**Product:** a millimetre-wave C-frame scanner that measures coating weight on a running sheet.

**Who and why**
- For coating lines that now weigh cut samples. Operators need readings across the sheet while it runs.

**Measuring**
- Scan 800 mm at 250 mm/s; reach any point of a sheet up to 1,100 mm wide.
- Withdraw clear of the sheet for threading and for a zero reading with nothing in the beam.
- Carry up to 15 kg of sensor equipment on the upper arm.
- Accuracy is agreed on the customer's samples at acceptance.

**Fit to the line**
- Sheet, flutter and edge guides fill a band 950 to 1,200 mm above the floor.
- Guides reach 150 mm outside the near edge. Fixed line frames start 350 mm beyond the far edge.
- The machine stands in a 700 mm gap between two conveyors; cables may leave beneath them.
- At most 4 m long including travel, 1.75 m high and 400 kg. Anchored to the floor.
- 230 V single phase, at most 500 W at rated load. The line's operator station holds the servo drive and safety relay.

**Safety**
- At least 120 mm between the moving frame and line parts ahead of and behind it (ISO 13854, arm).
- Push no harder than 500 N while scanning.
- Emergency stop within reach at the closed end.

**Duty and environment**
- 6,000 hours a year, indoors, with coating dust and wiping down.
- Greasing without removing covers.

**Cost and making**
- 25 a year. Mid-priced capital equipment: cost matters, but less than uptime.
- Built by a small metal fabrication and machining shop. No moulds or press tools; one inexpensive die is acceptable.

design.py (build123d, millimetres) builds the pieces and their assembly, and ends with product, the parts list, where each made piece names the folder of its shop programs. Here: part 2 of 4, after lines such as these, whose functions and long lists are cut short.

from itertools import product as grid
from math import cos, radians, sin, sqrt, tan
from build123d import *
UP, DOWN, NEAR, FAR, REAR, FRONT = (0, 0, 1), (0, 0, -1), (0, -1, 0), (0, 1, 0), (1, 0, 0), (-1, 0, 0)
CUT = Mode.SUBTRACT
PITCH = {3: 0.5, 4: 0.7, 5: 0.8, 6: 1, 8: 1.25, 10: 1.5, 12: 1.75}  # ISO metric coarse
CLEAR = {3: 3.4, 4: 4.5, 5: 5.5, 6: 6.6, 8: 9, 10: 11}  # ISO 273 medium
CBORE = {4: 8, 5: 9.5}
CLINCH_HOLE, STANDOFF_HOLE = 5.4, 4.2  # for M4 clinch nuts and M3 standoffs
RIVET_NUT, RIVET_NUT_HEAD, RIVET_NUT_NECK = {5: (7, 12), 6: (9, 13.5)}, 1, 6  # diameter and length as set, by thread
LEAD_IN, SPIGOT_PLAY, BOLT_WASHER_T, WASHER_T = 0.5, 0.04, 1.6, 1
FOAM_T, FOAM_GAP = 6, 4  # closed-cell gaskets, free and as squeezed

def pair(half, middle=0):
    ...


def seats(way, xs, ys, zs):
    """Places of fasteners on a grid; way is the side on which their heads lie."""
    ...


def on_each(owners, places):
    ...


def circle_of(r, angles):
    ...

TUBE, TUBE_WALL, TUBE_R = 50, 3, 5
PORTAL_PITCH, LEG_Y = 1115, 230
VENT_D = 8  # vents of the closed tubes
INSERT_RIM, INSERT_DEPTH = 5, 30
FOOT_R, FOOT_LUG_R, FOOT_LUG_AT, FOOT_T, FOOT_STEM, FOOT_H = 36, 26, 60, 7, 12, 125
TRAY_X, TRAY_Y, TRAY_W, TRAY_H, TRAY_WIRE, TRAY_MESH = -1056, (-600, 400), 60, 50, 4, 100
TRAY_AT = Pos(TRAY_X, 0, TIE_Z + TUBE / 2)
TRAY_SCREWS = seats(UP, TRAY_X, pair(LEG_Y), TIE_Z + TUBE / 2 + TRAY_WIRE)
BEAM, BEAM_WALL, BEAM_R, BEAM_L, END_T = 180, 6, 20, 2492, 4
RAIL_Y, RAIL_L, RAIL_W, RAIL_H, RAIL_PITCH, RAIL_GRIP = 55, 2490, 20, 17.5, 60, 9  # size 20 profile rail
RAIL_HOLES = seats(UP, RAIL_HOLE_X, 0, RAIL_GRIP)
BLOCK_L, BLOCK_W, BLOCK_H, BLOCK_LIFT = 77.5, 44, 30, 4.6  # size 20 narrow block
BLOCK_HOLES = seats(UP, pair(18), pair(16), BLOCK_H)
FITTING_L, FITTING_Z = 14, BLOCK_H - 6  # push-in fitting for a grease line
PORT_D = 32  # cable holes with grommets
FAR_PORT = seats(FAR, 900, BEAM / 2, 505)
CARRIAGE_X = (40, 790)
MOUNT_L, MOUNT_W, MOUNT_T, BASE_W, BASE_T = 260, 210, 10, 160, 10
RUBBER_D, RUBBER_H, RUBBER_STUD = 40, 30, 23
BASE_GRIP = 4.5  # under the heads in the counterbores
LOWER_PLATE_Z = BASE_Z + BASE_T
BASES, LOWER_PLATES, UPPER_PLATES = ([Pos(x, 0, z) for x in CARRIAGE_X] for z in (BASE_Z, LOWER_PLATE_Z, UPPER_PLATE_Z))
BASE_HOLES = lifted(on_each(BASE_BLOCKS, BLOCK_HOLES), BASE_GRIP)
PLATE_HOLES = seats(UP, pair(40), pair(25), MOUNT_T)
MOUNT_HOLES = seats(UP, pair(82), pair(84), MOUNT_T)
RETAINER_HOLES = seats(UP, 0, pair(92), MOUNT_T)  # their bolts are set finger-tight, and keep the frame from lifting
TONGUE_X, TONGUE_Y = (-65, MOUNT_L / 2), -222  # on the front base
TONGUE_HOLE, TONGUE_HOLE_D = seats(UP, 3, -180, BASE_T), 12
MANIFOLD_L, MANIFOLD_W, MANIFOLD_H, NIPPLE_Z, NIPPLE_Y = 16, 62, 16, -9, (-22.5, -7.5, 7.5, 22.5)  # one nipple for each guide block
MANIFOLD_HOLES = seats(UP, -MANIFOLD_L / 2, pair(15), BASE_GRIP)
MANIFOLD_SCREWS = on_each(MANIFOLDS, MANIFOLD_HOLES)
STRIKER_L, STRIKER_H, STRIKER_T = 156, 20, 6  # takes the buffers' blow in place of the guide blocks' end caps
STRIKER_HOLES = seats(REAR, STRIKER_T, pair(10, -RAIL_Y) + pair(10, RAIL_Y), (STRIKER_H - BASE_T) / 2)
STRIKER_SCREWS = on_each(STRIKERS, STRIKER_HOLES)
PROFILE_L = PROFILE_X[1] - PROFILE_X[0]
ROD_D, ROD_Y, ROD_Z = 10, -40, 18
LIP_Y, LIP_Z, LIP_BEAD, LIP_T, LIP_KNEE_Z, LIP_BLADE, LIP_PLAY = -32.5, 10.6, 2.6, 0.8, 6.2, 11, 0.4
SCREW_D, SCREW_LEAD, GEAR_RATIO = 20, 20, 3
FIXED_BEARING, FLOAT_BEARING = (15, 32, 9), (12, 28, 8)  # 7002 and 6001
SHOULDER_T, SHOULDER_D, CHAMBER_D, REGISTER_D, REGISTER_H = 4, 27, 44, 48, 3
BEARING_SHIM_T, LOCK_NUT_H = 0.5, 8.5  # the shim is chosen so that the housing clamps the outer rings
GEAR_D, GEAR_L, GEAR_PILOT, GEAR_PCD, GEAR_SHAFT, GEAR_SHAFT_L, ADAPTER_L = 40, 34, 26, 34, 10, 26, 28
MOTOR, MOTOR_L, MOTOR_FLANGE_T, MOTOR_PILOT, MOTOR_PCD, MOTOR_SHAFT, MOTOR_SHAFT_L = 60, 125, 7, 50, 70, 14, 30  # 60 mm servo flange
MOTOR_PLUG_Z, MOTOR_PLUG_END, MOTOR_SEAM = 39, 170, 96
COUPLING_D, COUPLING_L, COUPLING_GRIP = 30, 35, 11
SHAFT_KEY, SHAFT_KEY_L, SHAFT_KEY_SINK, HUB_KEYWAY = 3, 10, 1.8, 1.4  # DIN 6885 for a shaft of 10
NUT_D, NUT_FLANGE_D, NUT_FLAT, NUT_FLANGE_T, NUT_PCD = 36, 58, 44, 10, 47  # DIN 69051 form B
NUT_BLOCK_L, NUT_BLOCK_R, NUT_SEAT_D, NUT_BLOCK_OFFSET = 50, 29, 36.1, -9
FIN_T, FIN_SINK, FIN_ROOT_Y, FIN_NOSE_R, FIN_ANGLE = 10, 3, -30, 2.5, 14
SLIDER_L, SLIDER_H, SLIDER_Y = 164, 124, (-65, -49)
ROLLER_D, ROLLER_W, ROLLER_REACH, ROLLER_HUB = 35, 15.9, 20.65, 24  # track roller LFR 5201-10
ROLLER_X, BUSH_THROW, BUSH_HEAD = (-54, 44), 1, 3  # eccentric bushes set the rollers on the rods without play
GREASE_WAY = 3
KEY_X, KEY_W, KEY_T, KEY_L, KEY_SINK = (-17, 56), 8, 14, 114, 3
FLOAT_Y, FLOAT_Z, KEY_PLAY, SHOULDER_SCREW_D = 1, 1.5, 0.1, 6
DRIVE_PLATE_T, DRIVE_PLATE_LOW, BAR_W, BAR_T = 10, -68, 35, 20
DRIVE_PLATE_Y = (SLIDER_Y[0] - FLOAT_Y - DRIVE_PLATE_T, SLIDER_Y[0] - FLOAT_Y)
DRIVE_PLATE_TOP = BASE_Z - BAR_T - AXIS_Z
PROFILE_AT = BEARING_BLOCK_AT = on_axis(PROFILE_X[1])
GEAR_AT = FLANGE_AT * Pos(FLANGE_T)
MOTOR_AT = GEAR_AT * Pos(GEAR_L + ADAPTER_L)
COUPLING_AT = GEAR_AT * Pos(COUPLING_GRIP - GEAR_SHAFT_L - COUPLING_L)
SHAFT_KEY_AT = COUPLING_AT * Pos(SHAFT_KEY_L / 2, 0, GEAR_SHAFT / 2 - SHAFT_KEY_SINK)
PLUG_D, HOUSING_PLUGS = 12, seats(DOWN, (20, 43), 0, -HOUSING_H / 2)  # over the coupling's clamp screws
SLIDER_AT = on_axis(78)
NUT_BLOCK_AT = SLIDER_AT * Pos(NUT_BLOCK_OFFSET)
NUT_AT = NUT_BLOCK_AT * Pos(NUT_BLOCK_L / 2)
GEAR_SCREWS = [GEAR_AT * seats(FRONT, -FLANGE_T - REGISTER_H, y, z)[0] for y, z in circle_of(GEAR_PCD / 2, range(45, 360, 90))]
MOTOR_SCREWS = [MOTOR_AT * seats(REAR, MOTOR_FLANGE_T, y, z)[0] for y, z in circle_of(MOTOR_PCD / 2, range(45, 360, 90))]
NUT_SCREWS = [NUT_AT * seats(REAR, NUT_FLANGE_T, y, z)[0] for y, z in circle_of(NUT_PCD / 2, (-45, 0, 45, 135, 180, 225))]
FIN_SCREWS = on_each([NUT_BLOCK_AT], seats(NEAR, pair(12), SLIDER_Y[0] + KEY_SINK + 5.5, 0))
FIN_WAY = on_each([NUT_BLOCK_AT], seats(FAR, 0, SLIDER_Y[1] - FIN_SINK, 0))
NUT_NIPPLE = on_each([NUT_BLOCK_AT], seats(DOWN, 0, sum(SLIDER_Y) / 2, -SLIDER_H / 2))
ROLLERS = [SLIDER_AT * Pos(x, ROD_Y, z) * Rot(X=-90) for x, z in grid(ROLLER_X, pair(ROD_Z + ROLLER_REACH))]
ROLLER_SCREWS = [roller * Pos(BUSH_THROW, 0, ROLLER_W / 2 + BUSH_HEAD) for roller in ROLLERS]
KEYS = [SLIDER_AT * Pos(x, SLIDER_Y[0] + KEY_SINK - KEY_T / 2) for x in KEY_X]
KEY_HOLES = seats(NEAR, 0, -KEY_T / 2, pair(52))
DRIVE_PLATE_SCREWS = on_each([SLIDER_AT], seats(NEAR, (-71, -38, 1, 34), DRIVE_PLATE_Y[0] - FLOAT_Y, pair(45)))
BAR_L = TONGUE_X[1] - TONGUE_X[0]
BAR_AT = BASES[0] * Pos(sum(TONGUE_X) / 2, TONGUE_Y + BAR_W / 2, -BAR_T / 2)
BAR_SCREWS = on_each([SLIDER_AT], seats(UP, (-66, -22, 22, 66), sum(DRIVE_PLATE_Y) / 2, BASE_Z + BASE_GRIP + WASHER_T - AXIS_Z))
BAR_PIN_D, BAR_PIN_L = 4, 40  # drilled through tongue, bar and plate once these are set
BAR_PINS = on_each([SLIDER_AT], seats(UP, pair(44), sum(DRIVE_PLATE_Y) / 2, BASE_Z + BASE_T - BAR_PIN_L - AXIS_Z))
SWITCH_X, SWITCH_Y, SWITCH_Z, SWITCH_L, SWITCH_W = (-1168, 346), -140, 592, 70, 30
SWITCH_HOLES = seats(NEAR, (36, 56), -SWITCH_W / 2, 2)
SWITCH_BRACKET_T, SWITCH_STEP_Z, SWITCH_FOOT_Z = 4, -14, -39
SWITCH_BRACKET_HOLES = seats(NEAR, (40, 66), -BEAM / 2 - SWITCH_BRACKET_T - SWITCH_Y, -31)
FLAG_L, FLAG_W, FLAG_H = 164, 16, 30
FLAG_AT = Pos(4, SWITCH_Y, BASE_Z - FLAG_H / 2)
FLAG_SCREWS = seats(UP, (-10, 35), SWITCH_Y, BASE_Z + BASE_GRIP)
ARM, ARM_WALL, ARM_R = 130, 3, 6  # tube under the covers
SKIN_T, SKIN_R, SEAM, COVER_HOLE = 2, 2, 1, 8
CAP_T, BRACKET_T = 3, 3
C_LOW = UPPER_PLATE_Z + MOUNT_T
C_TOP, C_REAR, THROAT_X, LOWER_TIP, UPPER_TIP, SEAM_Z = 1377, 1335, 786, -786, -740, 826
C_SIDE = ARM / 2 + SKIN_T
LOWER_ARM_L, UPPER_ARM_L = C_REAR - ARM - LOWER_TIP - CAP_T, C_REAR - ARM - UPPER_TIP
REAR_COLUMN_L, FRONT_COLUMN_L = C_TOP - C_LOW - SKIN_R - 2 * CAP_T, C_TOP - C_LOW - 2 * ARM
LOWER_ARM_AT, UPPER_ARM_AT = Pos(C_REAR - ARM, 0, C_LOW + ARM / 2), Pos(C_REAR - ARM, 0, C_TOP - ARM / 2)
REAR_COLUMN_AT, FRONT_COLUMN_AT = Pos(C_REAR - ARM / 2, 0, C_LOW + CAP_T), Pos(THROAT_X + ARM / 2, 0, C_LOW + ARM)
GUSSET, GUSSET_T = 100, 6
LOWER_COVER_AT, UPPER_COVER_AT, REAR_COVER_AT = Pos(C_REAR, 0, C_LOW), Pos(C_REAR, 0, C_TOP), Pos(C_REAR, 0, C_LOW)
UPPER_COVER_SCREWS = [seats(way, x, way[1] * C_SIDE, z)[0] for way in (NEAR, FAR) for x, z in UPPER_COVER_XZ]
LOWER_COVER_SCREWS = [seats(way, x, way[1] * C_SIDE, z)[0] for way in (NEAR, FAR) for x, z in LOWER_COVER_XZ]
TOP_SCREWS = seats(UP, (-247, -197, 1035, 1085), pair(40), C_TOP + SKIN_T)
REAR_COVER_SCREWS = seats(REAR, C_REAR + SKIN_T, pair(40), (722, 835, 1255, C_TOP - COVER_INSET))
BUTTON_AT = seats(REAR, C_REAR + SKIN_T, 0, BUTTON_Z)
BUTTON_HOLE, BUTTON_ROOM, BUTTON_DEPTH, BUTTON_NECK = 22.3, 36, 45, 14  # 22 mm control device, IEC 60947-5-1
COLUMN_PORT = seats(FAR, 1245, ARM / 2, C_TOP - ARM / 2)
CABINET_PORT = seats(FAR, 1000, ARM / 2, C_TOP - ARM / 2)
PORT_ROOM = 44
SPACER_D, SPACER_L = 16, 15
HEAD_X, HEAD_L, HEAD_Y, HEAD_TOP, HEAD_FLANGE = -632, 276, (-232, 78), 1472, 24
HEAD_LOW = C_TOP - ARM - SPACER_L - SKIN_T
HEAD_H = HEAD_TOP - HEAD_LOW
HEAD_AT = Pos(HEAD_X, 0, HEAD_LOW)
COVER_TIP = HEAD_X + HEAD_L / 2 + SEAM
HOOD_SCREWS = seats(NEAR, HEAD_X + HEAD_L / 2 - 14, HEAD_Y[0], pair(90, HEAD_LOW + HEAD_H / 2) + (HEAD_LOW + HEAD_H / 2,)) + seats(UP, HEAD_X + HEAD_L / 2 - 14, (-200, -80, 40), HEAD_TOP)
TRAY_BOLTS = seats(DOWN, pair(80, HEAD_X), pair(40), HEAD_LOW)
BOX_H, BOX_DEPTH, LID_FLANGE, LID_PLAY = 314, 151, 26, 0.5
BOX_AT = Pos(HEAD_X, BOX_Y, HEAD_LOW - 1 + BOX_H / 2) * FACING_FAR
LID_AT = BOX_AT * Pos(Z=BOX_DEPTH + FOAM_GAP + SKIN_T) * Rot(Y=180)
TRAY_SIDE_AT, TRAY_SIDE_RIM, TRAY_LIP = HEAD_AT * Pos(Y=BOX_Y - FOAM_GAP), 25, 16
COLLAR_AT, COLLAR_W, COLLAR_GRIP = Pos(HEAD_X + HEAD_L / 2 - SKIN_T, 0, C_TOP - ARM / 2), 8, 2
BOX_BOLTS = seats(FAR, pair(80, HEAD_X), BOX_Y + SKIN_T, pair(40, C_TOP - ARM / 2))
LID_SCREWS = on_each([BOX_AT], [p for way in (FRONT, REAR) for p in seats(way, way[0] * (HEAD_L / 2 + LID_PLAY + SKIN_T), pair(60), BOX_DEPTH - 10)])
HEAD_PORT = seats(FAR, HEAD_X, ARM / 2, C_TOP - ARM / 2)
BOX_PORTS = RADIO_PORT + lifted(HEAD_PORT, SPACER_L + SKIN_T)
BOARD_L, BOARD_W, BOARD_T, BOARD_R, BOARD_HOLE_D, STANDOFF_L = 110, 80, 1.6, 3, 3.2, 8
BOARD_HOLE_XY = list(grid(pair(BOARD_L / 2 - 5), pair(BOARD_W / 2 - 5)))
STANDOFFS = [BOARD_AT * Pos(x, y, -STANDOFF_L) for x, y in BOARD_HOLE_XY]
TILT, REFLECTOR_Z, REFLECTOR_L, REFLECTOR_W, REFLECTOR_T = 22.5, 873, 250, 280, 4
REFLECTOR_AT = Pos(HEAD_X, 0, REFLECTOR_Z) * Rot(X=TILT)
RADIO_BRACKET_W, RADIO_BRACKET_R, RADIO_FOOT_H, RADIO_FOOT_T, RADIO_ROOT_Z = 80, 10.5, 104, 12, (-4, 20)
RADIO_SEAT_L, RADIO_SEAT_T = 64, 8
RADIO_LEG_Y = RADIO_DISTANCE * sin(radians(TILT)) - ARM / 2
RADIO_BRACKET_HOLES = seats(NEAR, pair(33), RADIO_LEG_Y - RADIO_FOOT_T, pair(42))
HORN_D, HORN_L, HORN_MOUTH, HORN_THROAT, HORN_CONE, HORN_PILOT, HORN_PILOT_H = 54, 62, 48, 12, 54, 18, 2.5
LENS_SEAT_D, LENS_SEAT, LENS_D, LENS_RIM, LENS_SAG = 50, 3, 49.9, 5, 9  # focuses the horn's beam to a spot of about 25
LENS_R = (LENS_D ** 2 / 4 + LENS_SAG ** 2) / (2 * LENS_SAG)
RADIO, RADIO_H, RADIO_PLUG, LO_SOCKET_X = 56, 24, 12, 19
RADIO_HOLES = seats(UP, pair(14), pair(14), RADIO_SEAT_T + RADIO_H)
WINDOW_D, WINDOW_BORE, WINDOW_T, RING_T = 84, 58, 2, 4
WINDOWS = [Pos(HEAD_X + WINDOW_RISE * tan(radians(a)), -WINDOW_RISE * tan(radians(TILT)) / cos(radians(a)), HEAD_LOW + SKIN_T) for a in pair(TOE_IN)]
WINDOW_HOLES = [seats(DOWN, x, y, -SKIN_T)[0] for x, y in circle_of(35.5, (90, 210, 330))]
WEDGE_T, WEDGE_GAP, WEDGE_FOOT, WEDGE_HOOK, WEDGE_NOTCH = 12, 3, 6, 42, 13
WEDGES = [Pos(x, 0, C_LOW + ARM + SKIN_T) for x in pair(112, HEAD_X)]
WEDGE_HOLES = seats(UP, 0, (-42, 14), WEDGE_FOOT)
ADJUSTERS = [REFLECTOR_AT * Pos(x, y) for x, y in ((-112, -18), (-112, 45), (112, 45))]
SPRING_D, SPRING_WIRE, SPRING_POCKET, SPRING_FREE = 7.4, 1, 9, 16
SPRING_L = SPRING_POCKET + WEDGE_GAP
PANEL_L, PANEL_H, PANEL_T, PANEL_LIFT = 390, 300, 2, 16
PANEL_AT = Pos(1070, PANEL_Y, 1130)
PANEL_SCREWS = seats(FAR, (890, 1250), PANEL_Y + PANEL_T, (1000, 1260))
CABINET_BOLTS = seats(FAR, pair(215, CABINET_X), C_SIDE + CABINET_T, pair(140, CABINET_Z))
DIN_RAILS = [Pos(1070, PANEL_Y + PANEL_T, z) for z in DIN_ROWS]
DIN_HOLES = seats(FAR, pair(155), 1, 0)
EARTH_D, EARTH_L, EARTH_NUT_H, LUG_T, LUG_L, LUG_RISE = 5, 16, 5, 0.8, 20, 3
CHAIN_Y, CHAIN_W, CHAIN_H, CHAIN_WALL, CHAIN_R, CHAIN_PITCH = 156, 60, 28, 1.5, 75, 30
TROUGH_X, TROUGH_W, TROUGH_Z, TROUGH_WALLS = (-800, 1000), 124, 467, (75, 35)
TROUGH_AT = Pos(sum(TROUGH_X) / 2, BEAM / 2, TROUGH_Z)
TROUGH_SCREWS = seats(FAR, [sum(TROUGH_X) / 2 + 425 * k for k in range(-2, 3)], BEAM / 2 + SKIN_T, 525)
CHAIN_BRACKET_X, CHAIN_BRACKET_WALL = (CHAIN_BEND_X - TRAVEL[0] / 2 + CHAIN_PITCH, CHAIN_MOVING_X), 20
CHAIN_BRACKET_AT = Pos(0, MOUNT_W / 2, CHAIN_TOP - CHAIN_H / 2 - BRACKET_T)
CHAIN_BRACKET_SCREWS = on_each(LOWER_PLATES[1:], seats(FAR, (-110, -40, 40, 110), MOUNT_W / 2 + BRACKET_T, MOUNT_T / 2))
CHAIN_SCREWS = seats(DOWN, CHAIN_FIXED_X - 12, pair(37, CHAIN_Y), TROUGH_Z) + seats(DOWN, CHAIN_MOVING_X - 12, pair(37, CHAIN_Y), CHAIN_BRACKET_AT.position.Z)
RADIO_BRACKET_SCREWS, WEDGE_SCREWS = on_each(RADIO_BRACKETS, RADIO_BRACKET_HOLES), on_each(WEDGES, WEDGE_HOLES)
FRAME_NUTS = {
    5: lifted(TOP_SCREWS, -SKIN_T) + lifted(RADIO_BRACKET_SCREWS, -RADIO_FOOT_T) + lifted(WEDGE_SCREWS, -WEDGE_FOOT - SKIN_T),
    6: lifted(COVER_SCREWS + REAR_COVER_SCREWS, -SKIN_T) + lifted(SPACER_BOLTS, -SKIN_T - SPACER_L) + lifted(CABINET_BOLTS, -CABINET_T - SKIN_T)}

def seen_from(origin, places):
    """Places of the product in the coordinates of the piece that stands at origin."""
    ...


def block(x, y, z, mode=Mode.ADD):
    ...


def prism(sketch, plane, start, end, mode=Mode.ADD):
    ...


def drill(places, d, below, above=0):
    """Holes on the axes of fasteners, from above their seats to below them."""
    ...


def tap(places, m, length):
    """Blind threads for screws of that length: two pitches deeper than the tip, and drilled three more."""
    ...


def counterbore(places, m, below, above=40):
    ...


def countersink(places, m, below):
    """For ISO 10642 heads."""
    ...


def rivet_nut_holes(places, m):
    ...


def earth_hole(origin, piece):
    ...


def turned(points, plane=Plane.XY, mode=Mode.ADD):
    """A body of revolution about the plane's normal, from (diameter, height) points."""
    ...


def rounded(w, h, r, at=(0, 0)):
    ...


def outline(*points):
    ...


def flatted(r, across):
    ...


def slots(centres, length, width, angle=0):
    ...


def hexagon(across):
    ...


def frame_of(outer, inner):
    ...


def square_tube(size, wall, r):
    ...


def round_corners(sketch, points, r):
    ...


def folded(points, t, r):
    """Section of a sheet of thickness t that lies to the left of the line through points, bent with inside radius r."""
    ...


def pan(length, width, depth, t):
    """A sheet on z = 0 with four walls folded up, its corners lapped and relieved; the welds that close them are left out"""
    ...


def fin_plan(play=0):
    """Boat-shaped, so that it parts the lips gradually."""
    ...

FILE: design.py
def make_slider():
    """Runs on four track rollers; a nipple in its lower edge feeds the ball nut through the fin."""
    back, thickness = -SLIDER_Y[1], SLIDER_Y[1] - SLIDER_Y[0]
    with BuildPart() as p:
        prism(rounded(SLIDER_L, SLIDER_H, 3), Plane.XZ, back, -SLIDER_Y[0])
        prism(Pos(NUT_BLOCK_OFFSET) * fin_plan(0.05), Plane.XZ, back, back + FIN_SINK, CUT)
        chamfer(p.faces().sort_by(Axis.Y)[-1].inner_wires().edges(), LEAD_IN)
        for x in KEY_X:
            block(pair(KEY_W / 2 + 0.025, x), (SLIDER_Y[0], SLIDER_Y[0] + KEY_SINK), pair(SLIDER_H), CUT)
        counterbore(seen_from(SLIDER_AT, FIN_SCREWS), 5, 12)
        drill(seen_from(SLIDER_AT, DRIVE_PLATE_SCREWS), 5, 30)
        drill(seen_from(SLIDER_AT, on_each(KEYS, KEY_HOLES)), 4, 30)
        drill(seen_from(SLIDER_AT, ROLLER_SCREWS), 8, 40)
        drill(seen_from(SLIDER_AT, NUT_NIPPLE), 6, 8)
        drill(seen_from(SLIDER_AT, NUT_NIPPLE), 6 - PITCH[6], SLIDER_H / 2 + 2)
        drill(seen_from(SLIDER_AT, FIN_WAY), GREASE_WAY, thickness / 2 - FIN_SINK)
    return p.part


def make_drive_key():
    with BuildPart() as p:
        block(pair(KEY_W / 2), pair(KEY_T / 2), pair(KEY_L / 2))
        drill(KEY_HOLES, CLEAR[4], KEY_T)
    return p.part


def make_drive_plate():
    faces = (-DRIVE_PLATE_Y[1], -DRIVE_PLATE_Y[0])
    with BuildPart() as p:
        prism(rounded(SLIDER_L, DRIVE_PLATE_TOP - DRIVE_PLATE_LOW, 2, (0, (DRIVE_PLATE_TOP + DRIVE_PLATE_LOW) / 2)), Plane.XZ, *faces)
        prism(slots(grid(KEY_X, [0]), KEY_L + KEY_W + 2 * FLOAT_Z, KEY_W + KEY_PLAY, 90), Plane.XZ, *faces, CUT)
        drill(seen_from(SLIDER_AT, DRIVE_PLATE_SCREWS), SHOULDER_SCREW_D + 2 * FLOAT_Z, DRIVE_PLATE_T + FLOAT_Y)
        tap(seen_from(SLIDER_AT, BAR_SCREWS), 5, 40)
        drill(seen_from(SLIDER_AT, BAR_PINS), BAR_PIN_D, 2, BAR_PIN_L)
    return p.part


def make_drive_bar():
    with BuildPart() as p:
        block(pair(BAR_L / 2), pair(BAR_W / 2), pair(BAR_T / 2))
        drill(seen_from(BAR_AT, BAR_SCREWS), CLEAR[5], 30)
        drill(seen_from(BAR_AT, BAR_PINS), BAR_PIN_D, 0, BAR_PIN_L)
    return p.part


def make_switch_flag():
    with BuildPart() as p:
        block(pair(FLAG_L / 2), pair(FLAG_W / 2), pair(FLAG_H / 2))
        tap(seen_from(FLAG_AT, FLAG_SCREWS), 5, 12)
    return p.part


def make_switch_bracket():
    wall, face = -BEAM / 2 - SWITCH_Y, SWITCH_W / 2 + SWITCH_BRACKET_T
    with BuildPart() as p:
        prism(folded([(wall, SWITCH_FOOT_Z), (wall, SWITCH_STEP_Z), (face, SWITCH_STEP_Z), (face, 12)], SWITCH_BRACKET_T, SWITCH_BRACKET_T), Plane.YZ, 28, 76)
        drill(SWITCH_HOLES, 4, 40)
        drill(SWITCH_BRACKET_HOLES, CLEAR[5], SWITCH_BRACKET_T)
    return p.part


# ================================================================ carriages
def carriage_base(tongue):
    with BuildSketch() as plan:
        Rectangle(MOUNT_L, BASE_W)
        if tongue:
            add(rounded(BAR_L, -TONGUE_Y, 0, (sum(TONGUE_X) / 2, TONGUE_Y / 2)))
            round_corners(plan, [(TONGUE_X[0], -BASE_W / 2)], 9)
        round_corners(plan, [*grid(pair(MOUNT_L / 2), [BASE_W / 2]), (-MOUNT_L / 2, -BASE_W / 2), *(grid(TONGUE_X, [TONGUE_Y]) if tongue else [(MOUNT_L / 2, -BASE_W / 2)])], 2)
    with BuildPart() as p:
        prism(plan.sketch, Plane.XY, 0, BASE_T)
        counterbore(BASE_HOLES, 5, BASE_T)
        drill(PLATE_HOLES, 6, BASE_T)
        tap(seen_from(BASES[0 if tongue else 1], STRIKER_SCREWS), 5, 16)
        counterbore(seen_from(BASES[0 if tongue else 1], MANIFOLD_SCREWS), 4, BASE_T)
        if tongue:  # slots take up the module's distance from the rails
            centres = [(s.position.X, s.position.Y) for s in seen_from(BASES[0], BAR_SCREWS)]
            prism(slots(centres, CLEAR[5] + 10, CLEAR[5], 90), Plane.XY, 0, BASE_T, CUT)
            prism(slots(centres, 21, 11, 90), Plane.XY, BASE_GRIP, BASE_T, CUT)  # for the washers
            drill(seen_from(BASES[0], BAR_PINS), BAR_PIN_D, 0, BAR_PIN_L)
            drill(TONGUE_HOLE, TONGUE_HOLE_D, BASE_T)
            counterbore(seen_from(BASES[0], FLAG_SCREWS), 5, BASE_T)
    return p.part


def make_front_carriage_base():
    return carriage_base(tongue=True)


def make_rear_carriage_base():
    return carriage_base(tongue=False)


def make_striker():
    with BuildPart() as p:
        block((0, STRIKER_T), pair(STRIKER_L / 2), pair(STRIKER_H / 2))
        drill(STRIKER_HOLES, CLEAR[5], STRIKER_T)
    return p.part


def make_lower_mount_plate():
    with BuildPart() as p:
        prism(rounded(MOUNT_L, MOUNT_W, 3), Plane.XY, 0, MOUNT_T)
        countersink(PLATE_HOLES, 6, MOUNT_T)
        drill(MOUNT_HOLES, 8, MOUNT_T)
        drill(RETAINER_HOLES, 6, MOUNT_T)
        tap(seen_from(LOWER_PLATES[1], CHAIN_BRACKET_SCREWS), 5, 12)  # used on the rear carriage
    return p.part


def make_upper_mount_plate():
    with BuildPart() as p:
        prism(rounded(MOUNT_L, MOUNT_W, 3), Plane.XY, 0, MOUNT_T)
        drill(MOUNT_HOLES, 10, MOUNT_T)
        prism(slots([(h.position.X, h.position.Y) for h in RETAINER_HOLES], 22, 8), Plane.XY, 0, MOUNT_T, CUT)  # the frame sways on its mounts
    return p.part


# ================================================================ C-frame
def arm_tube():
    return square_tube(ARM, ARM_WALL, ARM_R)


def frame_nut_holes(origin):
    for m, places in FRAME_NUTS.items():
        rivet_nut_holes(seen_from(origin, places), m)


def make_lower_arm():
    with BuildPart() as p:
        prism(arm_tube(), Plane.YZ, -LOWER_ARM_L, 0)
        frame_nut_holes(LOWER_ARM_AT)
        drill(seats(DOWN, -100, 0, -ARM / 2), VENT_D, 2 * ARM_WALL)
    return p.part


def make_upper_arm():
    with BuildPart() as p:
        prism(arm_tube(), Plane.YZ, -UPPER_ARM_L, 0)
        frame_nut_holes(UPPER_ARM_AT)
        drill(seen_from(UPPER_ARM_AT, CABINET_PORT + HEAD_PORT), PORT_D, 2 * ARM_WALL)
    return p.part


def make_front_column():
    with BuildPart() as p:
        prism(arm_tube(), Plane.XY, 0, FRONT_COLUMN_L)
        frame_nut_holes(FRONT_COLUMN_AT)
    return p.part


def make_rear_column():
    with BuildPart() as p:
        prism(arm_tube(), Plane.XY, 0, REAR_COLUMN_L)
        frame_nut_holes(REAR_COLUMN_AT)
        drill(seen_from(REAR_COLUMN_AT, BUTTON_AT), BUTTON_ROOM, 10)
        drill(seen_from(REAR_COLUMN_AT, COLUMN_PORT), PORT_D, 2 * ARM_WALL)
    return p.part


def make_gusset():
    snipe = 15
    with BuildPart() as p:
        prism(outline((snipe, 0), (GUSSET, 0), (GUSSET, snipe), (snipe, GUSSET), (0, GUSSET), (0, snipe)), Plane.XZ, *pair(GUSSET_T / 2))
    return p.part


def make_arm_end_cap():
    with BuildPart() as p:
        prism(rounded(ARM - 2, ARM - 2, ARM_R - 1), Plane.YZ, -CAP_T, 0)
    return p.part


# ================================================================ covers
def upper_cover(side):
    """Half shell over the upper arm and the columns; side is -1 near, 1 far. The origin is on the frame's top rear edge."""
    tip, throat, belly = COVER_TIP - C_REAR, THROAT_X - C_REAR, -ARM - SEAM - SKIN_T
    face, middle = side * C_SIDE, side * SEAM / 2
    section = [(middle, belly), (face, belly), (face, SKIN_T), (middle, SKIN_T)]
    with BuildPart() as p:
        prism(folded(section[::side], SKIN_T, SKIN_R), Plane.YZ, tip, 0)
        block((throat - SKIN_T, 0), pair(ARM), (belly - 1, belly + 3 * SKIN_T), CUT)  # the lower flange ends at the column, with a relief
        block((throat, 0), (face, face - side * SKIN_T), (SEAM_Z - C_TOP, belly + 3 * SKIN_T))
        drill(seen_from(UPPER_COVER_AT, UPPER_COVER_SCREWS + CABINET_BOLTS), COVER_HOLE, 6)
        drill(seen_from(UPPER_COVER_AT, TOP_SCREWS), 6.5, SKIN_T)
        drill(seen_from(UPPER_COVER_AT, CABINET_PORT + COLUMN_PORT), PORT_ROOM, 0, SKIN_T)
    return p.part


def make_near_upper_cover():
    return upper_cover(-1)


def make_far_upper_cover():
    return upper_cover(1)


def make_near_lower_cover():
    """Side and top of the lower arm. The origin is on the frame's bottom rear edge."""
    tip, throat, top, seam = LOWER_TIP - C_REAR, THROAT_X - SEAM - C_REAR, ARM + SKIN_T, SEAM_Z - SEAM - C_LOW
    with BuildPart() as p:
        prism(folded([(ARM / 2, top), (-C_SIDE, top), (-C_SIDE, SEAM)], SKIN_T, SKIN_R), Plane.YZ, tip, 0)
        block((throat, 0), pair(ARM), (seam, top), CUT)
        drill(seen_from(LOWER_COVER_AT, LOWER_COVER_SCREWS), COVER_HOLE, SKIN_T)
        drill(seen_from(LOWER_COVER_AT, WEDGE_SCREWS), 7, 12)
    return p.part


def make_far_lower_cover():
    tip, throat, top, seam = LOWER_TIP - C_REAR, THROAT_X - SEAM - C_REAR, ARM + SKIN_T, SEAM_Z - SEAM - C_LOW
    with BuildPart() as p:
        prism(outline((tip, SEAM), (0, SEAM), (0, seam), (throat, seam), (throat, top - 0.3), (tip, top - 0.3)), Plane.XZ, -C_SIDE, -ARM / 2)
        drill(seen_from(LOWER_COVER_AT, LOWER_COVER_SCREWS), COVER_HOLE, SKIN_T)
    return p.part


def make_rear_cover():
    height = C_TOP - C_LOW + SKIN_T
    with BuildPart() as p:
        prism(rounded(2 * C_SIDE, height, SKIN_R + SKIN_T, (0, height / 2)), Plane.YZ, 0, SKIN_T)
        drill(seen_from(REAR_COVER_AT, REAR_COVER_SCREWS), COVER_HOLE, SKIN_T)
        drill(seen_from(REAR_COVER_AT, BUTTON_AT), BUTTON_HOLE, SKIN_T)
    return p.part


def make_spacer():
    with BuildPart() as p:
        turned([(CLEAR[6], 0), (SPACER_D, 0), (SPACER_D, SPACER_L - LEAD_IN), (SPACER_D - 2 * LEAD_IN, SPACER_L), (CLEAR[6], SPACER_L)])
    return p.part


# ================================================================ head
def make_head_tray():
    """Floor and rear wall of the head box, with three flanges for the hood, whose end stands on the floor's front edge."""
    rear, near, top, relief = HEAD_L / 2, HEAD_Y[0] + SKIN_T, HEAD_H - SKIN_T, 3 * SKIN_T
    arm_z = C_TOP - ARM / 2 - HEAD_LOW
    with BuildPart() as p:
        prism(folded([(-rear, 0), (rear, 0), (rear, top), (rear - HEAD_FLANGE, top)], SKIN_T, SKIN_R), Plane.XZ, -HEAD_Y[1], -near - relief)
        prism(folded([(near, TRAY_LIP), (near, 0), (near + 2 * relief, 0)], SKIN_T, SKIN_R), Plane.YZ, SKIN_T + 1 - rear, rear - HEAD_FLANGE - 1)
        prism(folded([(rear - HEAD_FLANGE, near), (rear, near), (rear, near + 2 * relief)], SKIN_T, SKIN_R), Plane.XY, relief, top - relief)
        prism(rounded(ARM + 2, ARM + 2, ARM_R + 1, (0, arm_z)), Plane.YZ, rear - SKIN_T, rear, CUT)
        drill(seen_from(HEAD_AT, HOOD_SCREWS), CLINCH_HOLE, 8)
        drill(seen_from(HEAD_AT, TRAY_BOLTS), 7, SKIN_T)
        drill(seen_from(HEAD_AT, WINDOWS), WINDOW_BORE, SKIN_T)
        drill(seen_from(HEAD_AT, on_each(WINDOWS, WINDOW_HOLES)), CLEAR[4], SKIN_T)
    return p.part


def head_opening(inset):
    return rounded(HEAD_L - 2 * inset, HEAD_H - 2 * inset, 5, (0, HEAD_H / 2))


def make_tray_side():
    """Closes the head's far side round its gasket; the hood lies on its top edge. The origin is on its outer face."""
    rear, top, step = HEAD_L / 2 - SKIN_T, HEAD_H - SKIN_T, HEAD_L / 2 - HEAD_FLANGE - 0.5
    with BuildSketch() as plate:
        Polygon((0.5 - rear, SKIN_T), (rear, SKIN_T), (rear, top - SKIN_T), (step, top - SKIN_T), (step, top), (0.5 - rear, top), align=None)
        round_corners(plate, [(rear, SKIN_T), (rear, top - SKIN_T)], SKIN_R + 0.5)
        add(head_opening(TRAY_SIDE_RIM), mode=CUT)
    with BuildPart() as p:
        prism(plate.sketch, Plane.XZ, 0, SKIN_T)
    return p.part


def make_head_gasket():
    """Sticks to the back of the electronics box, whose four screws squeeze it against the tray's side."""
    with BuildPart() as p:
        prism(frame_of(head_opening(5), head_opening(TRAY_SIDE_RIM - 5)), Plane.XZ, 0, FOAM_T)
    return p.part


def make_arm_collar():
    """Sticks to the tray's rear wall and hugs the arm."""
    with BuildPart() as p:
        prism(square_tube(ARM + 2 * COLLAR_W, COLLAR_W + COLLAR_GRIP, ARM_R + COLLAR_W), Plane.YZ, -FOAM_T, 0)
    return p.part


def make_head_hood():
    with BuildPart() as p:
        prism(folded([(HEAD_Y[1], HEAD_H), (HEAD_Y[0], HEAD_H), (HEAD_Y[0], 0)], SKIN_T, SKIN_R), Plane.YZ, *pair(HEAD_L / 2))
        drill(seen_from(HEAD_AT, HOOD_SCREWS), 5.5, SKIN_T)
    return p.part


def make_hood_end():
    near, top = HEAD_Y[0] + SKIN_T, HEAD_H - SKIN_T
    with BuildSketch() as plate:
        Polygon((near, SKIN_T), (HEAD_Y[1], SKIN_T), (HEAD_Y[1], top), (near, top), align=None)
        round_corners(plate, [(near, top)], SKIN_R + 0.5)
    with BuildPart() as p:
        prism(plate.sketch, Plane.YZ, 0, SKIN_T)
    return p.part


def make_electronics_box():
    with BuildPart() as p:
        pan(HEAD_L, BOX_H, BOX_DEPTH, SKIN_T)
        drill(seen_from(BOX_AT, BOX_BOLTS), 7, SKIN_T)
        drill(seen_from(BOX_AT, LID_SCREWS), CLINCH_HOLE, 8)
        drill(seen_from(BOX_AT, STANDOFFS), STANDOFF_HOLE, 0, SKIN_T)
        drill(seen_from(BOX_AT, BOX_PORTS), PORT_D, SKIN_T)
    return p.part


def make_electronics_lid():
    """Laps over the box, and hangs on it when its screws are out."""
    lap = 2 * (LID_PLAY + SKIN_T)
    with BuildPart() as p:
        pan(HEAD_L + lap, BOX_H + lap, LID_FLANGE, SKIN_T)
        drill(seen_from(LID_AT, LID_SCREWS), 5.5, SKIN_T)
    return p.part


def make_lid_gasket():
    with BuildPart() as p:
        prism(frame_of(rounded(HEAD_L, BOX_H, 1), rounded(HEAD_L - 20, BOX_H - 20, 5)), Plane.XY, 0, FOAM_T)
    return p.part


def make_head_board():
    with BuildPart() as p:
        prism(rounded(BOARD_L, BOARD_W, BOARD_R), Plane.XY, 0, BOARD_T)
        drill([Pos(x, y, BOARD_T) for x, y in BOARD_HOLE_XY], BOARD_HOLE_D, BOARD_T)
    return p.part


def make_radio_bracket():
    """A solid tee, screwed to the arm above and below its root. The origin is on the beam's axis, where the horn seats."""
    face, back, half = RADIO_LEG_Y - RADIO_FOOT_T, RADIO_LEG_Y, RADIO_FOOT_H / 2
    seat = [tuple((Rot(X=TILT) * Pos(0, s * RADIO_SEAT_L / 2, z)).position)[1:] for s, z in ((1, RADIO_SEAT_T), (-1, RADIO_SEAT_T), (-1, 0), (1, 0))]
    root = [(face, z) for z in RADIO_ROOT_Z]
    with BuildSketch() as side:
        Polygon(*seat, root[0], (face, -half), (back, -half), (back, half), (face, half), root[1], align=None)
        round_corners(side, [seat[-1], *root], RADIO_BRACKET_R)
    with BuildPart() as p:
        prism(side.sketch, Plane.YZ, *pair(RADIO_BRACKET_W / 2))
        drill([Rot(X=TILT)], HORN_PILOT + 0.2, 0, RADIO_SEAT_T)
        drill(on_each([Rot(X=TILT)], RADIO_HOLES), CLEAR[3], RADIO_SEAT_T + RADIO_H)
        drill(RADIO_BRACKET_HOLES, 6, RADIO_FOOT_T)
    return p.part


def make_horn():
    pilot = HORN_PILOT_H
    with BuildPart() as p:
        turned([(HORN_MOUTH, LENS_SEAT - HORN_L), (LENS_SEAT_D, LENS_SEAT - HORN_L), (LENS_SEAT_D, -HORN_L), (HORN_D - 1, -HORN_L), (HORN_D, LEAD_IN - HORN_L),
                (HORN_D, -LEAD_IN), (HORN_D - 1, 0), (HORN_PILOT, 0), (HORN_PILOT, pilot - LEAD_IN), (HORN_PILOT - 1, pilot), (HORN_THROAT, pilot), (HORN_THROAT, HORN_CONE - HORN_L)])
        tap(RADIO_HOLES, 3, 40)
    return p.part


def make_lens():
    with BuildPart() as p:
        with BuildSketch(Plane.XZ):
            with BuildLine():
                Polyline((0, LENS_RIM + LENS_SAG), (0, 0), (LENS_D / 2 - LEAD_IN, 0), (LENS_D / 2, LEAD_IN), (LENS_D / 2, LENS_RIM))
                RadiusArc((0, LENS_RIM + LENS_SAG), (LENS_D / 2, LENS_RIM), LENS_R)
            make_face()
        revolve(axis=Axis.Z)
    return p.part


def window_ring(t, hole):
    with BuildPart() as p:
        turned([(0, 0), (WINDOW_D, 0), (WINDOW_D, t), (0, t)])
        drill(WINDOW_HOLES, hole, 12)
        if t == RING_T:
            drill([Pos(Z=t)], WINDOW_BORE, t)
    return p.part


def make_antenna_window():
    return window_ring(WINDOW_T, CLEAR[4])


def make_window_ring():
    return window_ring(RING_T, 4)

def make_reflector():
    with BuildPart() as p:
        prism(rounded(REFLECTOR_L, REFLECTOR_W, 3), Plane.XY, -REFLECTOR_T, 0)
        countersink(seen_from(REFLECTOR_AT, ADJUSTERS), 4, REFLECTOR_T)
    return p.part


def reflector_wedge(at):
    """Stands across the lower arm, its hook against the near side."""
    slope, hook = tan(radians(TILT)), -C_SIDE - 0.5
    middle = REFLECTOR_Z - at.position.Z - (REFLECTOR_T + WEDGE_GAP) / cos(radians(TILT))
    with BuildSketch() as side:
        Polygon((hook - 8, -WEDGE_HOOK), (hook, -WEDGE_HOOK), (hook, 0), (C_SIDE, 0), (C_SIDE, middle + slope * C_SIDE), (hook - 8, middle + slope * (hook - 8)), align=None)
        round_corners(side, [(hook, 0)], 3.5)
        for hole in WEDGE_HOLES:
            add(rounded(WEDGE_NOTCH + 4, 80, 3.5, (hole.position.Y, WEDGE_FOOT + 40)), mode=CUT)
    with BuildPart() as p:
        prism(side.sketch, Plane.YZ, *pair(WEDGE_T / 2))
        drill(WEDGE_HOLES, CLEAR[5], WEDGE_FOOT)
        drill(seen_from(at, ADJUSTERS), 8, REFLECTOR_T + SPRING_L)
        tap(seen_from(at, ADJUSTERS), 4, 25)
    return p.part


def make_front_wedge():
    return reflector_wedge(WEDGES[0])


def make_rear_wedge():
    return reflector_wedge(WEDGES[1])


def make_reflector_spring():
    return ring(SPRING_D - 2 * SPRING_WIRE, SPRING_D, SPRING_L)


# ================================================================ cabinet, trough
def make_mounting_panel():
    with BuildPart() as p:
        prism(rounded(PANEL_L, PANEL_H, 4), Plane.XZ, -PANEL_T, 0)
        drill(seen_from(PANEL_AT, PANEL_SCREWS), 5.8, PANEL_T)
        drill(seen_from(PANEL_AT, on_each(DIN_RAILS, DIN_HOLES)), CLINCH_HOLE, 6)
        earth_hole(PANEL_AT, "Mounting panel")
    return p.part


def make_chain_trough():
    with BuildPart() as p:
        prism(folded([(0, TROUGH_WALLS[0]), (0, 0), (TROUGH_W, 0), (TROUGH_W, TROUGH_WALLS[1])], SKIN_T, SKIN_R), Plane.YZ, *pair((TROUGH_X[1] - TROUGH_X[0]) / 2))
        drill(seen_from(TROUGH_AT, TROUGH_SCREWS), 7.5, SKIN_T)
        drill(seen_from(TROUGH_AT, FAR_PORT), PORT_ROOM, 0, SKIN_T)
        drill(seen_from(TROUGH_AT, CHAIN_SCREWS[:2]), 6, SKIN_T)
    return p.part


def make_chain_bracket():
    """A channel whose inner wall rises to the edge of the rear carriage's lower plate."""
    width, wall = 2 * (CHAIN_Y - MOUNT_W / 2), CHAIN_BRACKET_WALL
    top = LOWER_PLATE_Z + MOUNT_T + 3 - CHAIN_BRACKET_AT.position.Z
    with BuildPart() as p:
        prism(folded([(0, wall), (0, 0), (width, 0), (width, wall)], BRACKET_T, BRACKET_T), Plane.YZ, *CHAIN_BRACKET_X)
        block(pair(MOUNT_L / 2 - 5, CARRIAGE_X[1]), (0, BRACKET_T), (wall, top))
        drill(seen_from(CHAIN_BRACKET_AT, CHAIN_BRACKET_SCREWS + CHAIN_SCREWS[2:]), 6, BRACKET_T)
    return p.part


# ================================================================ bought: fasteners
def ring(bore, d, h):
    with BuildPart() as p:
        turned([(bore, 0), (d, 0), (d, h), (bore, h)])
    return p.part


def screw(m, length, head, key):
    """head: (diameter, height) points from the shank outward and up."""
    top = head[-1][1]
    with BuildPart() as p:
        turned([(0, -length), (0.8 * m, -length), (m, 0.1 * m - length), *head, (0, top)])
        prism(hexagon(key), Plane.XY, top - 0.4 * m, top, CUT)
    return p.part


def cap_screw(m, length):
    d, key = {3: (5.5, 2.5), 4: (7, 3), 5: (8.5, 4), 6: (10, 5), 8: (13, 6)}[m]
    return screw(m, length, [(m, 0), (d, 0), (d, 0.9 * m), (0.9 * d, m)], key)


def button_screw(m, length, flange=0):
    d, key = {4: (7.6, 2.5), 5: (9.5, 3), 6: (10.5, 4)}[m]
    rim = [(flange, 0), (flange, 0.8), (d, 1.2)] if flange else [(d, 0), (d, 0.08 * m)]
    return screw(m, length, [(m, 0), *rim, (0.85 * d, 0.33 * m), (1.25 * key, 0.55 * m)], key)


def sunk_screw(m, length):
    return screw(m, length, [(m, -0.62 * m), (2.24 * m, 0)], {4: 2.5, 6: 4}[m])


def washer_bolt(length):
    """M6, with a large captive washer."""
    tip = BOLT_WASHER_T - length
    with BuildPart() as p:
        turned([(0, tip), (4.8, tip), (6, tip + 0.6), (6, 0), (18, 0), (18, BOLT_WASHER_T), (0, BOLT_WASHER_T)])
        prism(hexagon(10), Plane.XY, BOLT_WASHER_T, BOLT_WASHER_T + 4)
    return p.part


def nut(m, across, h):
    with BuildPart() as p:
        prism(hexagon(across), Plane.XY, 0, h)
        drill([Pos(Z=h)], m, h)
    return p.part


def flange_nut(m, across, h, flange):
    with BuildPart() as p:
        prism(hexagon(across), Plane.XY, 0, h)
        turned([(0, 0), (flange, 0), (flange, 0.15 * m), (across, 0.3 * m), (0, 0.3 * m)])
        drill([Pos(Z=h)], m, h)
    return p.part


def shoulder_screw(shoulder):
    """ISO 7379, with a thread M5 x 9.5."""
    return screw(5, shoulder + 9.5, [(5, -shoulder), (SHOULDER_SCREW_D, -shoulder), (SHOULDER_SCREW_D, 0), (10, 0), (10, 4), (9, 4.5)], 3)


def spring_pin(d, length):
    with BuildPart() as p:
        turned([(0.6 * d, 0), (d - 0.5, 0), (d, d / 4), (d, length - d / 4), (d - 0.5, length), (0.6 * d, length)])
        block((0, d), pair(0.3), (0, length), CUT)
    return p.part


def nipple_head(plane):
    """DIN 71412 A."""
    turned([(0, 0), (7, 0), (7, 3), (4.5, 6), (6.5, 8), (4, 10.5), (0, 10.5)], plane)


def make_grease_nipple():
    with BuildPart() as p:
        turned([(0, -5.5), (6, -5.5), (6, 0), (0, 0)])
        prism(hexagon(7.2), Plane.XY, 0, 3)
        nipple_head(Plane.XY)
    return p.part


def make_earth_stud():
    with BuildPart() as p:
        turned([(0, 0), (EARTH_D, 0), (EARTH_D, EARTH_L - 0.6), (EARTH_D - 1.2, EARTH_L), (0, EARTH_L)])
    return p.part


def rivet_nut(m):
    """As set: a flush head, a fold behind the tube's wall, and the thread beyond it."""
    d, length = RIVET_NUT[m]
    with BuildPart() as p:
        turned([(m + 0.2, 0), (d + 2 * RIVET_NUT_HEAD, 0), (d, -RIVET_NUT_HEAD), (d, -ARM_WALL), (d + 2.5, -ARM_WALL), (d + 2.5, -ARM_WALL - 1.5), (d, -ARM_WALL - 1.5),
                (d, -length), (m, -length), (m, -RIVET_NUT_NECK), (m + 0.2, -RIVET_NUT_NECK)])
    return p.part


def clinch_nut():
    with BuildPart() as p:
        turned([(4, -0.9), (CLINCH_HOLE, -0.9), (CLINCH_HOLE, 0), (7.9, 0), (7.9, 2), (4, 2)])
    return p.part


# ================================================================ bought: stand and guides
def make_tube_insert():
    with BuildPart() as p:
        prism(rounded(TUBE, TUBE, TUBE_R), Plane.XY, -INSERT_RIM, 0)
        prism(rounded(TUBE - 2 * TUBE_WALL + 0.06, TUBE - 2 * TUBE_WALL + 0.06, TUBE_R - TUBE_WALL), Plane.XY, 0, INSERT_DEPTH)
        drill([Pos(Z=INSERT_DEPTH)], FOOT_STEM, INSERT_DEPTH + INSERT_RIM)
    return p.part


def make_levelling_foot():
    lean = (FOOT_R - FOOT_LUG_R) / FOOT_LUG_AT
    across = (1 - lean * lean) ** 0.5
    with BuildSketch() as sole:
        Circle(FOOT_R)
        with Locations((0, -FOOT_LUG_AT)):
            Circle(FOOT_LUG_R)
        add(outline(*[(s * r * across, y - r * lean) for s, r, y in ((1, FOOT_R, 0), (-1, FOOT_R, 0), (-1, FOOT_LUG_R, -FOOT_LUG_AT), (1, FOOT_LUG_R, -FOOT_LUG_AT))]))
    with BuildPart() as p:
        prism(sole.sketch, Plane.XY, 0, FOOT_T)
        turned([(0, FOOT_T), (2 * FOOT_R - 8, FOOT_T), (44, 14), (22, 18), (FOOT_STEM, 18), (FOOT_STEM, FOOT_H), (0, FOOT_H)])
        prism(hexagon(17), Plane.XY, 20, 30)
        drill([Pos(0, -FOOT_LUG_AT, FOOT_T)], CLEAR[10], FOOT_T)
    return p.part


def make_floor_anchor():
    # Stud, washer and nut; the wedge end in the floor is left out
    with BuildPart() as p:
        turned([(0, 0), (10, 0), (10, FOOT_T), (20, FOOT_T), (20, FOOT_T + 2), (10, FOOT_T + 2), (10, FOOT_T + 15), (8, FOOT_T + 16), (0, FOOT_T + 16)])
        prism(hexagon(16), Plane.XY, FOOT_T + 2, FOOT_T + 10)
    return p.part


def make_mesh_tray():
    r, side = TRAY_WIRE / 2, TRAY_W / 2
    with BuildPart() as p:
        for x, z in (*grid(pair(side - 12), [r]), *grid(pair(side), (TRAY_H / 2, TRAY_H))):
            turned([(0, TRAY_Y[0] - 5), (TRAY_WIRE, TRAY_Y[0] - 5), (TRAY_WIRE, TRAY_Y[1] + 5), (0, TRAY_Y[1] + 5)], Plane((x, 0, z), z_dir=FAR))
        for y in range(TRAY_Y[0], TRAY_Y[1] + 1, TRAY_MESH):
            prism(folded([(1 - side, TRAY_H + 1), (1 - side, 3), (side - 1, 3), (side - 1, TRAY_H + 1)], 3, 4), Plane.XZ, -y - r, -y + r)
        for y in pair(LEG_Y):  # hold-down clips
            block(pair(side - 12), pair(10, y), (0, TRAY_WIRE - 0.5))
            block(pair(10), pair(10, y), (0, TRAY_WIRE))
        drill(seen_from(TRAY_AT, TRAY_SCREWS), CLEAR[6], TRAY_WIRE)
    return p.part


def rail_section(play=0):
    half = [(10, 0), (10, 4.5), (7.5, 7), (7.5, 9.5), (10, 12), (10, 15.5), (8, RAIL_H)]
    half = [(y + play, z + play * (z == RAIL_H)) for y, z in half]
    return outline(*half, *[(-y, z) for y, z in half[::-1]])


def make_profile_rail():
    with BuildPart() as p:
        prism(rail_section(), Plane.YZ, *pair(RAIL_L / 2))
        drill(RAIL_HOLES, 6, RAIL_GRIP)
        drill(RAIL_HOLES, CBORE[5], 0, RAIL_H)
    return p.part


def make_guide_block():
    with BuildPart() as p:
        block(pair(25), pair(BLOCK_W / 2), (BLOCK_LIFT, BLOCK_H))
        block(pair(BLOCK_L / 2), pair(BLOCK_W / 2 - 0.5), (BLOCK_LIFT, BLOCK_H - 1))  # end caps with wipers
        prism(rail_section(0.05), Plane.YZ, *pair(BLOCK_L / 2), CUT)
        drill(BLOCK_HOLES, 5, 6.5)
        turned([(0, 0), (8, 0), (8, FITTING_L), (0, FITTING_L)], Plane((BLOCK_L / 2, 0, FITTING_Z), z_dir=REAR))
    return p.part


def make_grease_manifold():
    """The origin is on the top edge of the face that has the nipples."""
    with BuildPart() as p:
        block((-MANIFOLD_L, 0), pair(MANIFOLD_W / 2), (-MANIFOLD_H, 0))
        for y in NIPPLE_Y:
            nipple_head(Plane((0, y, NIPPLE_Z), z_dir=REAR))
            turned([(0, 0), (8, 0), (8, FITTING_L), (0, FITTING_L)], Plane((-MANIFOLD_L, y, NIPPLE_Z), z_dir=FRONT))
        drill(MANIFOLD_HOLES, 4, BASE_GRIP + MANIFOLD_H)
    return p.part


def make_rubber_mount():
    with BuildPart() as p:
        turned([(0, -9), (8, -9), (8, 0), (RUBBER_D, 0), (RUBBER_D, RUBBER_H), (8, RUBBER_H), (8, RUBBER_H + RUBBER_STUD), (0, RUBBER_H + RUBBER_STUD)])
    return p.part


# ================================================================ bought: drive
def make_guide_rod():
    with BuildPart() as p:
        turned([(0, 0.2 - PROFILE_L), (ROD_D, 0.2 - PROFILE_L), (ROD_D, -0.2), (0, -0.2)], Plane.YZ)
    return p.part


def sealing_lip(side):
    """A bead that is drawn into its groove from the end, and a thin blade that leans outward; side is 1 above, -1 below.
    The two blades meet in the slot, and the fin swings them apart."""
    fin, heel, ends = (PROFILE_AT.inverse() * NUT_BLOCK_AT).position.X, LIP_Y + LIP_T / 2, (0.5 - PROFILE_L, -0.5)
    shut, parted = 0.1, FIN_T / 2 + 0.1

    def blade(x, tip):
        line = [(heel - sqrt(LIP_BLADE ** 2 - (LIP_KNEE_Z - tip) ** 2), tip), (heel, LIP_KNEE_Z), (heel, LIP_Z)]
        return Plane.YZ.offset(x) * folded([(y, side * z) for y, z in line[::side]], LIP_T, 0.5)

    sections = [blade(*at) for at in ((ends[0], shut), (fin - 45, shut), (fin - 20, parted), (fin + 20, parted), (fin + 45, shut), (ends[1], shut))]
    with BuildPart() as p:
        loft(sections, ruled=True)
        turned([(0, ends[0]), (LIP_BEAD, ends[0]), (LIP_BEAD, ends[1]), (0, ends[1])], Plane((0, LIP_Y, side * LIP_Z), z_dir=REAR))
    return p.part


def make_upper_sealing_lip():
    return sealing_lip(1)


def make_lower_sealing_lip():
    return sealing_lip(-1)


def make_track_roller():
    groove = ROD_D / 2 + 0.2
    with BuildPart() as p:
        turned([(ROLLER_HUB + 0.1, -ROLLER_W / 2), (ROLLER_D, -ROLLER_W / 2), (ROLLER_D, ROLLER_W / 2), (ROLLER_HUB + 0.1, ROLLER_W / 2)])
        Torus(ROLLER_REACH - ROD_D / 2 + groove, groove, mode=CUT)
    return p.part


def make_roller_hub():
    """The inner ring on its eccentric bush, which has a collar against the slider and a hexagon under the screw."""
    foot, half = SLIDER_Y[1] - ROD_Y, ROLLER_W / 2
    with BuildPart() as p:
        turned([(0, foot), (18, foot), (18, -half), (ROLLER_HUB, -half), (ROLLER_HUB, half), (0, half)])
        prism(hexagon(16), Plane.XY, half, half + BUSH_HEAD)
        drill(seen_from(ROLLERS[0], ROLLER_SCREWS[:1]), 8.1, 25)
    return p.part


def make_ball_screw():
    """With machined ends; the origin is at the profile's rear end."""
    idle, key = -PROFILE_L - 1, SHAFT_KEY_AT.position - PROFILE_AT.position
    clip, nut_x = idle - FLOAT_BEARING[2], SHOULDER_T + 2 * FIXED_BEARING[2]
    end = (PROFILE_AT.inverse() * COUPLING_AT).position.X + COUPLING_GRIP
    with BuildPart() as p:
        turned([(0, clip - 4), (11, clip - 4), (12, clip - 3.5), (12, clip - 1.1), (11.5, clip - 1.1), (11.5, clip), (12, clip), (12, idle), (16, idle), (16, idle + 5), (SCREW_D, idle + 5),
                (SCREW_D, SHOULDER_T), (15, SHOULDER_T), (15, nut_x + 10), (GEAR_SHAFT, nut_x + 10), (GEAR_SHAFT, end - LEAD_IN), (GEAR_SHAFT - 1, end), (0, end)], Plane.YZ)
        prism(slots([(key.X, 0)], SHAFT_KEY_L, SHAFT_KEY - 0.02), Plane.XY, key.Z, GEAR_SHAFT, CUT)  # keyseat P9
    return p.part


def make_shaft_key():
    with BuildPart() as p:
        prism(slots([(0, 0)], SHAFT_KEY_L, SHAFT_KEY), Plane.XY, 0, SHAFT_KEY)
    return p.part


def make_ball_nut():
    with BuildPart() as p:
        turned([(0, -NUT_BLOCK_L), (NUT_D - 1, -NUT_BLOCK_L), (NUT_D, LEAD_IN - NUT_BLOCK_L), (NUT_D, 0), (0, 0)], Plane.YZ)
        prism(flatted(NUT_FLANGE_D / 2, NUT_FLAT), Plane.YZ, 0, NUT_FLANGE_T)
        drill(seats(REAR, NUT_FLANGE_T, 0, 0), SCREW_D + 0.1, NUT_BLOCK_L + NUT_FLANGE_T)
        drill(seen_from(NUT_AT, NUT_SCREWS), CLEAR[6], NUT_FLANGE_T)
        drill(seen_from(NUT_AT, FIN_WAY), GREASE_WAY, 0, -SLIDER_Y[1])
    return p.part


def bearing_rings(bore, d, width):
    between = bore + 0.32 * (d - bore)
    return ring(bore, between, width), ring(between + 0.1, d, width)


def make_circlip():
    with BuildPart() as p:
        add(ring(11.5, 16, 1))
        block((0, 10), pair(1.5), (0, 1), CUT)
    return p.part


def make_lock_nut():
    with BuildPart() as p:
        turned([(15, 0), (20, 0), (20, 1), (24, 1), (24, LOCK_NUT_H), (15, LOCK_NUT_H)])
        with PolarLocations(12, 4):
            Box(3, 4, 20, mode=CUT)
    return p.part


def make_coupling():
    with BuildPart() as p:
        turned([(GEAR_SHAFT, 0), (COUPLING_D, 0), (COUPLING_D, COUPLING_GRIP), (COUPLING_D - 1, COUPLING_GRIP), (COUPLING_D - 1, COUPLING_L - COUPLING_GRIP),
                (COUPLING_D, COUPLING_L - COUPLING_GRIP), (COUPLING_D, COUPLING_L), (GEAR_SHAFT, COUPLING_L)], Plane.YZ)
        block((0, COUPLING_L), pair(SHAFT_KEY / 2), (0, GEAR_SHAFT / 2 + HUB_KEYWAY), CUT)
    return p.part


def make_housing_plug():
    with BuildPart() as p:
        turned([(0, -6), (PLUG_D - 1, -6), (PLUG_D + 0.4, -5), (PLUG_D + 0.4, 0), (PLUG_D + 4, 0), (PLUG_D + 3, 1.5), (0, 1.5)])
    return p.part


def make_gearhead_case():
    end = GEAR_L + ADAPTER_L
    with BuildPart() as p:
        turned([(0, -2), (GEAR_PILOT - 0.02, -2), (GEAR_PILOT - 0.02, 0), (GEAR_D, 0), (GEAR_D, GEAR_L), (0, GEAR_L)], Plane.YZ)
        prism(rounded(MOTOR, MOTOR, 4), Plane.YZ, GEAR_L, end)
        turned([(0, -2), (GEAR_SHAFT + 0.1, -2), (GEAR_SHAFT + 0.1, 2), (24.1, 2), (24.1, end - 4), (MOTOR_PILOT, end - 4), (MOTOR_PILOT, end), (0, end)], Plane.YZ, CUT)
        drill(seen_from(GEAR_AT, GEAR_SCREWS), 4, 17)
        drill(seen_from(GEAR_AT, MOTOR_SCREWS), 5, 18)
    return p.part


def make_gearhead_output():
    with BuildPart() as p:
        turned([(0, -GEAR_SHAFT_L), (GEAR_SHAFT - 1, -GEAR_SHAFT_L), (GEAR_SHAFT, LEAD_IN - GEAR_SHAFT_L), (GEAR_SHAFT, 2.1), (24, 2.1), (24, 20), (0, 20)], Plane.YZ)
        prism(slots([(-14.5, 0)], 18, SHAFT_KEY), Plane.XY, 0, GEAR_SHAFT / 2 - SHAFT_KEY_SINK + SHAFT_KEY)
    return p.part


def make_gearhead_input():
    end = GEAR_L + ADAPTER_L
    with BuildPart() as p:
        turned([(0, 20.1), (24, 20.1), (24, end - 5), (MOTOR_SHAFT, end - 5), (MOTOR_SHAFT, end - MOTOR_SHAFT_L - 1), (0, end - MOTOR_SHAFT_L - 1)], Plane.YZ)
    return p.part


def make_servo_stator():
    with BuildSketch() as body:
        Rectangle(MOTOR, MOTOR)
        with Locations(*circle_of(MOTOR_PCD / 2 + 6, range(45, 360, 90))):  # flutes for the flange screws
            Circle(11, mode=CUT)
    with BuildPart() as p:
        prism(rounded(MOTOR, MOTOR, 4), Plane.YZ, 0, MOTOR_FLANGE_T)
        prism(body.sketch, Plane.YZ, MOTOR_FLANGE_T, MOTOR_L)
        prism(square_tube(MOTOR + 2, 1.6, 4), Plane.YZ, *pair(0.4, MOTOR_SEAM), CUT)  # seam of the encoder's cover
        turned([(0, -3), (MOTOR_PILOT - 0.02, -3), (MOTOR_PILOT - 0.02, 0), (0, 0)], Plane.YZ)
        block((88, MOTOR_L + 4), (-14, 10), (MOTOR / 2, MOTOR_PLUG_Z + 9))  # angled power socket and plug
        turned([(0, MOTOR_L), (16, MOTOR_L), (16, MOTOR_PLUG_END - 24), (13, MOTOR_PLUG_END - 24), (13, MOTOR_PLUG_END), (0, MOTOR_PLUG_END)], Plane((0, -2, MOTOR_PLUG_Z), z_dir=REAR))
        block((100, MOTOR_L + 4), (10, 20), (MOTOR / 2, MOTOR_PLUG_Z + 3))  # encoder socket and plug
        turned([(0, -3), (MOTOR_SHAFT + 0.1, -3), (MOTOR_SHAFT + 0.1, 12), (31, 12), (31, 84), (10.1, 84), (10.1, 110), (0, 110)], Plane.YZ, CUT)
        drill(seen_from(MOTOR_AT, MOTOR_SCREWS), CLEAR[5], MOTOR_FLANGE_T)
    return p.part


def make_servo_rotor():
    with BuildPart() as p:
        turned([(0, -MOTOR_SHAFT_L), (MOTOR_SHAFT - 1, -MOTOR_SHAFT_L), (MOTOR_SHAFT, LEAD_IN - MOTOR_SHAFT_L), (MOTOR_SHAFT, 12.1), (30, 12.1), (30, 83.9), (10, 83.9), (10, 109), (0, 109)], Plane.YZ)
    return p.part


# ================================================================ bought: electrics
def make_limit_switch():
    with BuildPart() as p:
        turned([(0, -8), (24, -8), (24, 14), (22, 15), (0, 15)])
        block((8, 22), pair(8), (-6, 10))
        prism(rounded(SWITCH_L - 14, 28, 3, (SWITCH_L / 2 + 13, -1)), Plane.XZ, *pair(SWITCH_W / 2))
        turned([(0, SWITCH_L), (17, SWITCH_L), (17, 94), (11, 98), (0, 98)], Plane((0, 0, -3), z_dir=REAR))
        drill(SWITCH_HOLES, CLEAR[4], SWITCH_W)
    return p.part
